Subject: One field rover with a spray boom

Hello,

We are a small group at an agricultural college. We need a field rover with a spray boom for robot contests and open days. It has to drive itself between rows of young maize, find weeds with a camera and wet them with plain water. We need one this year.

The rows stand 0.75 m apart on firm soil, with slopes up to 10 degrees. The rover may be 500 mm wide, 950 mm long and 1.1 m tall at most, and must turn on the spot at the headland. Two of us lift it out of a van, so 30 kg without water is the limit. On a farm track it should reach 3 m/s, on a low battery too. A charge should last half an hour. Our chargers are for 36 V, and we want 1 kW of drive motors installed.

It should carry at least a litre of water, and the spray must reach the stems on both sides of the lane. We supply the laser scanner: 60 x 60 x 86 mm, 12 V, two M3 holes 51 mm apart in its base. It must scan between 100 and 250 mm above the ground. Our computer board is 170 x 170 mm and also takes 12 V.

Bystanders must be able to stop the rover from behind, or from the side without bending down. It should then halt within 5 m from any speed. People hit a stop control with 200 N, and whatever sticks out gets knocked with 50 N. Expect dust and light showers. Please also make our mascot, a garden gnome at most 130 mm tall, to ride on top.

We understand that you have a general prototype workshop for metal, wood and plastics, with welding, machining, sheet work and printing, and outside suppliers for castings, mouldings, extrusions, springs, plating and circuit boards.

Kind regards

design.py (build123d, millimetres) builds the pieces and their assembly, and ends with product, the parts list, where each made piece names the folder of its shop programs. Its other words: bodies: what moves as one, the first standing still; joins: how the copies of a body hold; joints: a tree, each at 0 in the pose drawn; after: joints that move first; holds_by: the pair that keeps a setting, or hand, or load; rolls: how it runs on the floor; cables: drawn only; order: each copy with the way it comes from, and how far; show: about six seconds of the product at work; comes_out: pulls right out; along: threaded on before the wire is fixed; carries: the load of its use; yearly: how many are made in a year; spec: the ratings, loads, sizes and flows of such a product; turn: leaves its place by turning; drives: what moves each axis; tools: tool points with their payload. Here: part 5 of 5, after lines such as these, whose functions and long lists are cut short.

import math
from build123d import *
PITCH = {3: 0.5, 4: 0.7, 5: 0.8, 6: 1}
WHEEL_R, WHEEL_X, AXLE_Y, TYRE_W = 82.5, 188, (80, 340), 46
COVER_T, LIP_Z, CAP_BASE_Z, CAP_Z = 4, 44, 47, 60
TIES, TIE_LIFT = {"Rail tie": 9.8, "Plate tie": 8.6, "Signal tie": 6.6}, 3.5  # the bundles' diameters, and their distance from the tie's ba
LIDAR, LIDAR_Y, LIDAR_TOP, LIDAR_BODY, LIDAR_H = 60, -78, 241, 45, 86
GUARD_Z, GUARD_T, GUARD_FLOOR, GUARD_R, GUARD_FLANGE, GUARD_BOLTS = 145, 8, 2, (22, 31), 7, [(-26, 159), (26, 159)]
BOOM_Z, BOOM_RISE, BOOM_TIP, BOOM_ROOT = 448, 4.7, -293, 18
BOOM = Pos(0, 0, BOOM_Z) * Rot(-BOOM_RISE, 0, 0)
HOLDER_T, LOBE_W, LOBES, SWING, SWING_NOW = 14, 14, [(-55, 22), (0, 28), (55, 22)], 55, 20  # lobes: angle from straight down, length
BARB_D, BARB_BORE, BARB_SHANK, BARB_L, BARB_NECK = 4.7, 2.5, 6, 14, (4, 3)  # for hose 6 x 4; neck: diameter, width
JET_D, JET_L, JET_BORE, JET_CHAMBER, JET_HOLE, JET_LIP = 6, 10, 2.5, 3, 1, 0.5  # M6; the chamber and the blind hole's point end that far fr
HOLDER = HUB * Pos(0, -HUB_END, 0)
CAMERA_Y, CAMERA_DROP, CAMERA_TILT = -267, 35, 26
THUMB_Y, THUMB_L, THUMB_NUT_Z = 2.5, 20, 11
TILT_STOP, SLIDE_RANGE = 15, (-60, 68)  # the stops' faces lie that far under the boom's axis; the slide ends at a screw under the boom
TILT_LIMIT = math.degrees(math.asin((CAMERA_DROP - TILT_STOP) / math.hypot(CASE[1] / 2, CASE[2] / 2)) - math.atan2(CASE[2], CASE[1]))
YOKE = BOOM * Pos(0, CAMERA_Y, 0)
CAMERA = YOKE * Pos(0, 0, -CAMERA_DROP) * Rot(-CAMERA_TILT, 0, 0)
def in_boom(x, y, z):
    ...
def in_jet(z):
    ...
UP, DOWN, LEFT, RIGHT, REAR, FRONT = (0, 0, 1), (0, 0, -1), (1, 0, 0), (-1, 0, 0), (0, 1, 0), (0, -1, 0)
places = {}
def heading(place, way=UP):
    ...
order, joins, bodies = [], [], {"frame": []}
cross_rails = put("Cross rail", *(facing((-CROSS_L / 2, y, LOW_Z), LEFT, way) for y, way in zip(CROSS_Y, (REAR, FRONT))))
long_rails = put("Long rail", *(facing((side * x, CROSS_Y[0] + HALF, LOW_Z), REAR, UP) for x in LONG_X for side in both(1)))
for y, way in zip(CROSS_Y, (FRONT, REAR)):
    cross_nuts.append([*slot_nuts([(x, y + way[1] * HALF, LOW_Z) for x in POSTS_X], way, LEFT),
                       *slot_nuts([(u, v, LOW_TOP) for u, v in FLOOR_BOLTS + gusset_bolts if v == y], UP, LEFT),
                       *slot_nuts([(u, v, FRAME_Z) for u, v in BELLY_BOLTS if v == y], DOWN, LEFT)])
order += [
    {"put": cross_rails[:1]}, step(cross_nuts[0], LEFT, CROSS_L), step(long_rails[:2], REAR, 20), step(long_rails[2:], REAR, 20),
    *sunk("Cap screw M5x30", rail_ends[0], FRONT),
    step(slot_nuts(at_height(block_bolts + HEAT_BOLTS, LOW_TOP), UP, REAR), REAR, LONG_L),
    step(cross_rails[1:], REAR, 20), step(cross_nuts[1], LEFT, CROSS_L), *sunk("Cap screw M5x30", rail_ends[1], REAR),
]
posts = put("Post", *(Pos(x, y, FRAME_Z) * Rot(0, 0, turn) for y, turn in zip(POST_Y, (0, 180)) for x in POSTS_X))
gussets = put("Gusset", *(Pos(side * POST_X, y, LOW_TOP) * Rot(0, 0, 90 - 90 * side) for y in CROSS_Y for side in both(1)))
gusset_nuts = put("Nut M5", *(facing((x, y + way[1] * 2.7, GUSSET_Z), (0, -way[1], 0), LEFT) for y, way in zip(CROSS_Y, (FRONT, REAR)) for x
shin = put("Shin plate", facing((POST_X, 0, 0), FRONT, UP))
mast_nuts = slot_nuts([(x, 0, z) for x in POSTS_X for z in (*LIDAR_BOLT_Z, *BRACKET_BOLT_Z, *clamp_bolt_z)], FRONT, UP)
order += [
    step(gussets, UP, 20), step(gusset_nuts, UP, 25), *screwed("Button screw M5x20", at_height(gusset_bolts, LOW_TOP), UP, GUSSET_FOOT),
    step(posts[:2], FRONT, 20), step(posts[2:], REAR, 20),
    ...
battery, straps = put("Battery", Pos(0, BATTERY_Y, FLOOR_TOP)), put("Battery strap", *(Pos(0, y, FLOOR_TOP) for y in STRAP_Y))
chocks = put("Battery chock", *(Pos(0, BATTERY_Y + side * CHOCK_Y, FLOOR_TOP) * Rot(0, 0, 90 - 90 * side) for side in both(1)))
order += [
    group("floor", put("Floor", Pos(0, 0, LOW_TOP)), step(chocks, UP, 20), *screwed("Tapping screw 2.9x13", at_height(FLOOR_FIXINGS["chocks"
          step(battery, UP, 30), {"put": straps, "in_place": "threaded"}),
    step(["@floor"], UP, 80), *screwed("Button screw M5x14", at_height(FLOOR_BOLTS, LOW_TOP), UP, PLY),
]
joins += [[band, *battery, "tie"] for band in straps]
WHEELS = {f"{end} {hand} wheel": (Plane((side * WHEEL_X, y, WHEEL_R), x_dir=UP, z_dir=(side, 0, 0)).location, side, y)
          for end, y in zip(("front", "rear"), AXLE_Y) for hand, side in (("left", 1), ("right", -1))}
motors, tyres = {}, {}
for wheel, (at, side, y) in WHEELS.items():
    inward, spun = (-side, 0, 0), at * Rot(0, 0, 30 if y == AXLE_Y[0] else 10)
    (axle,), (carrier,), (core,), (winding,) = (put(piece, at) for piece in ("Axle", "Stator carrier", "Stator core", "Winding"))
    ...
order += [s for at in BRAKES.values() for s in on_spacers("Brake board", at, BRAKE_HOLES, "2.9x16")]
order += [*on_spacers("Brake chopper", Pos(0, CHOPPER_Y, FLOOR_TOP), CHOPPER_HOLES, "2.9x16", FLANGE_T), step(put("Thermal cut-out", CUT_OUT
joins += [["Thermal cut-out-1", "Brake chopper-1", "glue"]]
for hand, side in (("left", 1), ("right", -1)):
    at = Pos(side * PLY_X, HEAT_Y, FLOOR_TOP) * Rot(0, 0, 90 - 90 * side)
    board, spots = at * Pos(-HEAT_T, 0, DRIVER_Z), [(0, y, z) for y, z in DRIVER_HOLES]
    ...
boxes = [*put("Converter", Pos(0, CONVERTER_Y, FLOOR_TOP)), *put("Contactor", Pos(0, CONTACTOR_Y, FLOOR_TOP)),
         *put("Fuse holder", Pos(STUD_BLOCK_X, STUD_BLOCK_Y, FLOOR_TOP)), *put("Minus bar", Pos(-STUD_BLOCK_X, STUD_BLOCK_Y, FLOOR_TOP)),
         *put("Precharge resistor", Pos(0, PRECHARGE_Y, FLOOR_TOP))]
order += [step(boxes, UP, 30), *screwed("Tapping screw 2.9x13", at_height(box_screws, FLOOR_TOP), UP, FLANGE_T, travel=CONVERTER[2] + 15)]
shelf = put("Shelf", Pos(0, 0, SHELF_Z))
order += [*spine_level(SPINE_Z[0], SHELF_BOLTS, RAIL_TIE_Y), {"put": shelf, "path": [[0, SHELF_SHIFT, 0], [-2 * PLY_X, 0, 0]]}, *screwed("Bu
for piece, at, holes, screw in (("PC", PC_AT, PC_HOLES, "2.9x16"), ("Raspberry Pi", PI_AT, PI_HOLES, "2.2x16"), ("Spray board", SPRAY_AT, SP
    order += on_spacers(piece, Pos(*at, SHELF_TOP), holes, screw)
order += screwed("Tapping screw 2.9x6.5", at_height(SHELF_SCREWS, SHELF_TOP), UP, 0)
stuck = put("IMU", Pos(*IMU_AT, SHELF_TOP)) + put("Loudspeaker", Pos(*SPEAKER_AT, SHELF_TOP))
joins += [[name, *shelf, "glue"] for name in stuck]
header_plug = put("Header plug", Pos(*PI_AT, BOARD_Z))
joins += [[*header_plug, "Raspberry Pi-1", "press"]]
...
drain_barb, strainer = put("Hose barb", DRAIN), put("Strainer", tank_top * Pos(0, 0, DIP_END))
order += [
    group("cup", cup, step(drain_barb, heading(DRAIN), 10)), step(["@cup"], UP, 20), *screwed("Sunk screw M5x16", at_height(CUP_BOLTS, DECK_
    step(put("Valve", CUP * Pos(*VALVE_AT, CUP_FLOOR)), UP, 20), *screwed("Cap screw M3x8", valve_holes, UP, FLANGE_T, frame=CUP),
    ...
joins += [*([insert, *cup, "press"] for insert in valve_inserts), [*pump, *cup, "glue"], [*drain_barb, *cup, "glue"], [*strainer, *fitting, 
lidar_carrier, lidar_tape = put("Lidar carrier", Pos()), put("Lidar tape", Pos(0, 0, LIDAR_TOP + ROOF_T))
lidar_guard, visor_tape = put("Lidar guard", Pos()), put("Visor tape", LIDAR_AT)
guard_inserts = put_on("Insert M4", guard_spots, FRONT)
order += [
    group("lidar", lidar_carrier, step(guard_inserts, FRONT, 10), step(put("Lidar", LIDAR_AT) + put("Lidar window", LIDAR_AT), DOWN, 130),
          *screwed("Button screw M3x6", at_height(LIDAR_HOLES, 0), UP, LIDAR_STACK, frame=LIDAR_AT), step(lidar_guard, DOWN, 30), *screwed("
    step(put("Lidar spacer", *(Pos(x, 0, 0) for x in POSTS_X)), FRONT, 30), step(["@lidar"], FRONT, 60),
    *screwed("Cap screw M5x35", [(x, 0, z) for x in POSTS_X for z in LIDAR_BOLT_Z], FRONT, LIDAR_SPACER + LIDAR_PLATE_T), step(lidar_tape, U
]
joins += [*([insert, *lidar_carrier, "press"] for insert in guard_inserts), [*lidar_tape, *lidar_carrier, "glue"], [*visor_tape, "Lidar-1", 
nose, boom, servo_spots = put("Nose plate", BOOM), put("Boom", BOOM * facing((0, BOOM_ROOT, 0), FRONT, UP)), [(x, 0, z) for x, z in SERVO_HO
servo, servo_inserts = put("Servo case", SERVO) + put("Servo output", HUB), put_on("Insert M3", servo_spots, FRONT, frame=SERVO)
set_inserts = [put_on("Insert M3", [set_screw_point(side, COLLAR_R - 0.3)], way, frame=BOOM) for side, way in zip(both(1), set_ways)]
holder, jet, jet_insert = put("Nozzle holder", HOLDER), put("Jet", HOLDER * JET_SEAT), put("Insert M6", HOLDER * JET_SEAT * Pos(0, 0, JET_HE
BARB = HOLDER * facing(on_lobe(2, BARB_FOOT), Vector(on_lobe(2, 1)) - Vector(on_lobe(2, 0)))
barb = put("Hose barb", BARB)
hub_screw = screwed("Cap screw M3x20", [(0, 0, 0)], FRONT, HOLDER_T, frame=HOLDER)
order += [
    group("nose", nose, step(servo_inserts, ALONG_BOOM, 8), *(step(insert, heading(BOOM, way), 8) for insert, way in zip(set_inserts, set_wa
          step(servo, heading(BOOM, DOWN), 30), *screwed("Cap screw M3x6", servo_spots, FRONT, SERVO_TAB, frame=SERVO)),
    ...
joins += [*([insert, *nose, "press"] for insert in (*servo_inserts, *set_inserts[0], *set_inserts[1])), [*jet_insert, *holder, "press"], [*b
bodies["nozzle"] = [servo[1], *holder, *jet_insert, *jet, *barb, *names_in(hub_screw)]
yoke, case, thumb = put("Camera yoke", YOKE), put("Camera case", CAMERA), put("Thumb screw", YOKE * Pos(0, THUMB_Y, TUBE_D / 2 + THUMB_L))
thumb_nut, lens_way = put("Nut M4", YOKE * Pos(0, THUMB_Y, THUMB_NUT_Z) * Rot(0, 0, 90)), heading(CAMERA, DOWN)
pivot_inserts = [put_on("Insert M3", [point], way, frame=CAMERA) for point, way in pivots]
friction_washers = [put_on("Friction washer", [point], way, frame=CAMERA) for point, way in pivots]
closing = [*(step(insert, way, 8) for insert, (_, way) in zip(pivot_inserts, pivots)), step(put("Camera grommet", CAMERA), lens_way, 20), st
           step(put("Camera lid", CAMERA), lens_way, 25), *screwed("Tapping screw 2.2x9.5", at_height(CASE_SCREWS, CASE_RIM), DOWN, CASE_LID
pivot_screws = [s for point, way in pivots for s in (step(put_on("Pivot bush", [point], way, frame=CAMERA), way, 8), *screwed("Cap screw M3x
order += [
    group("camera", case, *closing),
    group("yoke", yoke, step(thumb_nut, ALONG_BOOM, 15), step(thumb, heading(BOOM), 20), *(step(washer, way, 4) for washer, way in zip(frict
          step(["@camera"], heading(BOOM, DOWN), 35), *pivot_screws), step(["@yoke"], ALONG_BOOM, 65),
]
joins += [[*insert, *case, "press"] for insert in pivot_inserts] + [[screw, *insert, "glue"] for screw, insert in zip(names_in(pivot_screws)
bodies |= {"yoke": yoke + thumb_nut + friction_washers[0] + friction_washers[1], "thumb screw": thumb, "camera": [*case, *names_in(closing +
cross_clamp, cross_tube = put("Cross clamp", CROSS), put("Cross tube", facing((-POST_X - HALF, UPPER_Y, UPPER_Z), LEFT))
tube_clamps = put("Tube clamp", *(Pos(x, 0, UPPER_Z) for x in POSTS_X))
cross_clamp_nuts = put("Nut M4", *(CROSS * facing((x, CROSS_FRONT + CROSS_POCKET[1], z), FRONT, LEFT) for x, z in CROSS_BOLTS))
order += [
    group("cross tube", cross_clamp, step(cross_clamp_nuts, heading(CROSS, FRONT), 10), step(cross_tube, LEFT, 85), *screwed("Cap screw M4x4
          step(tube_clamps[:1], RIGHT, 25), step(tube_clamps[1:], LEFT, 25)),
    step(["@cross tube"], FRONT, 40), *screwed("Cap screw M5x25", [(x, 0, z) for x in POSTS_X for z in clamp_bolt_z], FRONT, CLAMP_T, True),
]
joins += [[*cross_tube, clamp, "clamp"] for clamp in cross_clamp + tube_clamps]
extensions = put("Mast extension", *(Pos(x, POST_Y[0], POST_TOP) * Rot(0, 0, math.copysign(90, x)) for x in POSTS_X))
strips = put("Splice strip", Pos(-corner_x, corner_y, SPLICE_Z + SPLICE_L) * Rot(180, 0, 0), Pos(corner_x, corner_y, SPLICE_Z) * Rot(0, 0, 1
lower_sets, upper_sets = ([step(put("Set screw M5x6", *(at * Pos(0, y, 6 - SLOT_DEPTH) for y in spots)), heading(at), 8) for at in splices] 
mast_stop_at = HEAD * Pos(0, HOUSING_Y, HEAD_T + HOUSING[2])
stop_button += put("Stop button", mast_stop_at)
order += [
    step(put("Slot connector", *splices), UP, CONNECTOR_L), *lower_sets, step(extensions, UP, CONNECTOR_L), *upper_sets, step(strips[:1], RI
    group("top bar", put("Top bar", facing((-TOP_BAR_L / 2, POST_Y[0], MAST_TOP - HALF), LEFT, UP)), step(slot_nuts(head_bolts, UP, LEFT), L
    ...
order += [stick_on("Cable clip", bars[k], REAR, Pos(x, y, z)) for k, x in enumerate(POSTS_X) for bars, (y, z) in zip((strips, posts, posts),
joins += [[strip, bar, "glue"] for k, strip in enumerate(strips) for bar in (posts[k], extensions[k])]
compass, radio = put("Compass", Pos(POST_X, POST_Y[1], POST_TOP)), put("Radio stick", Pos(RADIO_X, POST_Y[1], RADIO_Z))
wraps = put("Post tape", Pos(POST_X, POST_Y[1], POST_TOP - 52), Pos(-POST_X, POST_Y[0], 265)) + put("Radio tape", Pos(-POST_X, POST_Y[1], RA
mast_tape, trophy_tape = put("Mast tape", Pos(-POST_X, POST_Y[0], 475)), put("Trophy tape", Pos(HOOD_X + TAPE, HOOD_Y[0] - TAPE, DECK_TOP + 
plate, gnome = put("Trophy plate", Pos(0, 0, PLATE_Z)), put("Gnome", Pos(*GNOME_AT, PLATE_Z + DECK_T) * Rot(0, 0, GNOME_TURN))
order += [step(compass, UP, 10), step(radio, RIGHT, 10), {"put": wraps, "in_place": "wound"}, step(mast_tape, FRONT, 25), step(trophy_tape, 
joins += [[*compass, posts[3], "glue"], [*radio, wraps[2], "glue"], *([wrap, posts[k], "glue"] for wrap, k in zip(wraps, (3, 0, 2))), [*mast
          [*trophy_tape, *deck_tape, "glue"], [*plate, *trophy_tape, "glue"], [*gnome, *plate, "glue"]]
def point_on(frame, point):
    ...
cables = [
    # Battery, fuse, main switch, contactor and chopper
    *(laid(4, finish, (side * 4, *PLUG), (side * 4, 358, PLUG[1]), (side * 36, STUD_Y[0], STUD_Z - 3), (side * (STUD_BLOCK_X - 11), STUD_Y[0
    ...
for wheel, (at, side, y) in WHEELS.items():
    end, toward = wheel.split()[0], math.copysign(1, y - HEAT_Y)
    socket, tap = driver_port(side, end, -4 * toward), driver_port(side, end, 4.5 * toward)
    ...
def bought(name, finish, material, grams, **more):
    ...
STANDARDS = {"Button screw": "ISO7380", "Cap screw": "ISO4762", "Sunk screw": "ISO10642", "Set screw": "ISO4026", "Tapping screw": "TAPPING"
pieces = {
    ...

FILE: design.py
    "Deck grommet": bought("rubber membrane grommet for a 9 mm hole, 3 mm panel", "black rubber", "rubber EPDM", 0.3),
    "Cable clip": bought("self-adhesive cable clip 5 mm", "black plastic", "PA6", 0.5),
    **{name: bought(f"cable tie 3.6 mm on an adhesive base, for a {bundle:.0f} mm bundle", "black plastic", "PA6", 1) for name, bundle in TIES.items()},
    "Board spacer": bought("nylon spacer 6 x 3.2 x 6", "white plastic", "PA6", 0.1),
    "Lock nut M3": {"bought": "ISO10511 M3"}, "Socket nut": {"bought": "ISO4035 M8x1"}, "Fitting nut": {"bought": "ISO4035 M10x1", "material": "stainless steel 304"},
    "Dowel 5x20": {"bought": "ISO2338 5x20"}, "Nut M4": {"bought": "ISO4032 M4"}, "Nut M5": {"bought": "ISO4032 M5"}, "Washer M5": {"bought": "ISO7089 M5"},
    "Friction washer": bought("rubber washer 4.3 x 9 x 2", "black rubber", "rubber NBR", 0.1), "Pivot bush": bought("brass spacer 4 x 3.1 x 6", "brass", "brass", 0.3),
    "Insert M3": {"bought": "INSERT M3x4"}, "Insert M4": {"bought": "INSERT M4x6"}, "Insert M6": {"bought": "INSERT M6x8"},
    **{name: {"bought": name.replace(kind, standard), "finish": "zinc steel"} for kind, standard in STANDARDS.items() for name in places if name.startswith(kind)},
}

product = {
    "name": "Field rover with spray boom",
    "yearly": 1,
    "pieces": pieces,
    "bodies": bodies,
    # "glue" also stands for a tape's or pad's own adhesive and for thread lock, which all screws in metal get and which seals the cup's two, though only those that turn are listed;
    # "press" also for heat-set inserts, for stretched tyres and seals, for plugs, and for outer bearing rings that are set with retaining compound
    "joins": joins,
    "joints": [
        *({"name": wheel, "type": "hinge", "on": "frame", "moves": wheel, "at": at.position, "axis": LEFT} for wheel, (at, _, _) in WHEELS.items()),
        {"name": "nozzle swing", "type": "hinge", "on": "frame", "moves": "nozzle", "at": HOLDER.position, "axis": heading(BOOM, REAR), "range": [-SWING - SWING_NOW, SWING - SWING_NOW]},
        {"name": "camera slide", "type": "turn-slide", "on": "frame", "moves": "yoke", "at": YOKE.position, "axis": heading(BOOM, REAR), "range": {"slide": SLIDE_RANGE, "turn": [-180, 180]},
         "comes_out": True, "after": {"thumb screw": 180}, "holds_by": [*thumb, *boom]},
        {"name": "thumb screw", "type": "screw", "on": "yoke", "moves": "thumb screw", "at": point_on(YOKE, (0, THUMB_Y, 0)), "axis": heading(BOOM), "pitch": PITCH[4], "range": [0, 13 * 360], "comes_out": True},
        {"name": "camera tilt", "type": "hinge", "on": "yoke", "moves": "camera", "at": CAMERA.position, "axis": LEFT, "range": [CAMERA_TILT - TILT_LIMIT, CAMERA_TILT + TILT_LIMIT], "holds_by": [*friction_washers[0], *case]},
    ],
    "drives": [  # the wheels have no friction brake: their brake boards load and then short the motors
        *({"joint": wheel, "by": motor, "rated": 5, "peak": 12, "speed": 2800, "brake": False} for wheel, motor in motors.items()),  # 4 m/s at 36 V and rated torque; 5 m/s only unloaded, on a full pack
        {"joint": "nozzle swing", "by": servo, "rated": 0.3, "peak": 0.9, "speed": 350, "brake": False},
    ],
    "tools": [{"on": holder[0], "at": point_on(HOLDER, in_jet(0)), "payload_kg": 0.05}],
    "rolls": {"along": FRONT, "wheels": [[wheel, tyre] for wheel, tyre in tyres.items()]},
    "carries": [{"on": tank, "newtons": 15}],
    "cables": cables,
    "order": order,
    "show": [
        {"move": {"camera tilt": 20}, "seconds": 0.6},
        {"move": {"roll": 300}, "seconds": 1.4},
        {"move": {"nozzle swing": -SWING - SWING_NOW}, "seconds": 0.7},
        {"move": {"nozzle swing": SWING - SWING_NOW}, "seconds": 0.9},
        {"move": {"roll": 600, "nozzle swing": -SWING_NOW}, "seconds": 1.4},
        {"move": {"nozzle swing": -SWING - SWING_NOW}, "seconds": 0.5},
        {"move": {"nozzle swing": 0}, "seconds": 0.5},
    ],

    "spec": {
        "grams": 22000, "volts": 36, "watts": 1000, "size": [2 * (WHEEL_X + CAP_Z), None, None],
        "loads": [  # a blow on each stop button, knocks on what stands out, and the motors' peak
            {"on": stop_button[0], "newtons": 200, "way": FRONT, "at": point_on(stop_at, (0, 0, 28))},
            {"on": stop_button[1], "newtons": 200, "way": DOWN, "at": point_on(mast_stop_at, (0, 0, 28))},
            *({"on": boom[0], "newtons": 50, "way": way, "at": in_boom(0, BOOM_TIP + 5, 0)} for way in (DOWN, LEFT)),
            {"on": lidar_guard[0], "newtons": 50, "way": DOWN, "at": (0, LIDAR_Y - GUARD_R[1], GUARD_Z + GUARD_T)},
            *({"joint": wheel, "newton_metres": 12} for wheel in WHEELS),
        ],
        # The water runs from the strainer and the dip tube through two hoses and the valve to the barb; only the stretch from the barb to the jet's slit is listed
        "flows": [{"of": "water", "bar": 0.8, "in": point_on(BARB, (0, 0, BARB_SHANK)), "out": point_on(HOLDER, in_jet(JET_CHAMBER - 1)), "bore": JET_HOLE}],
    },
}
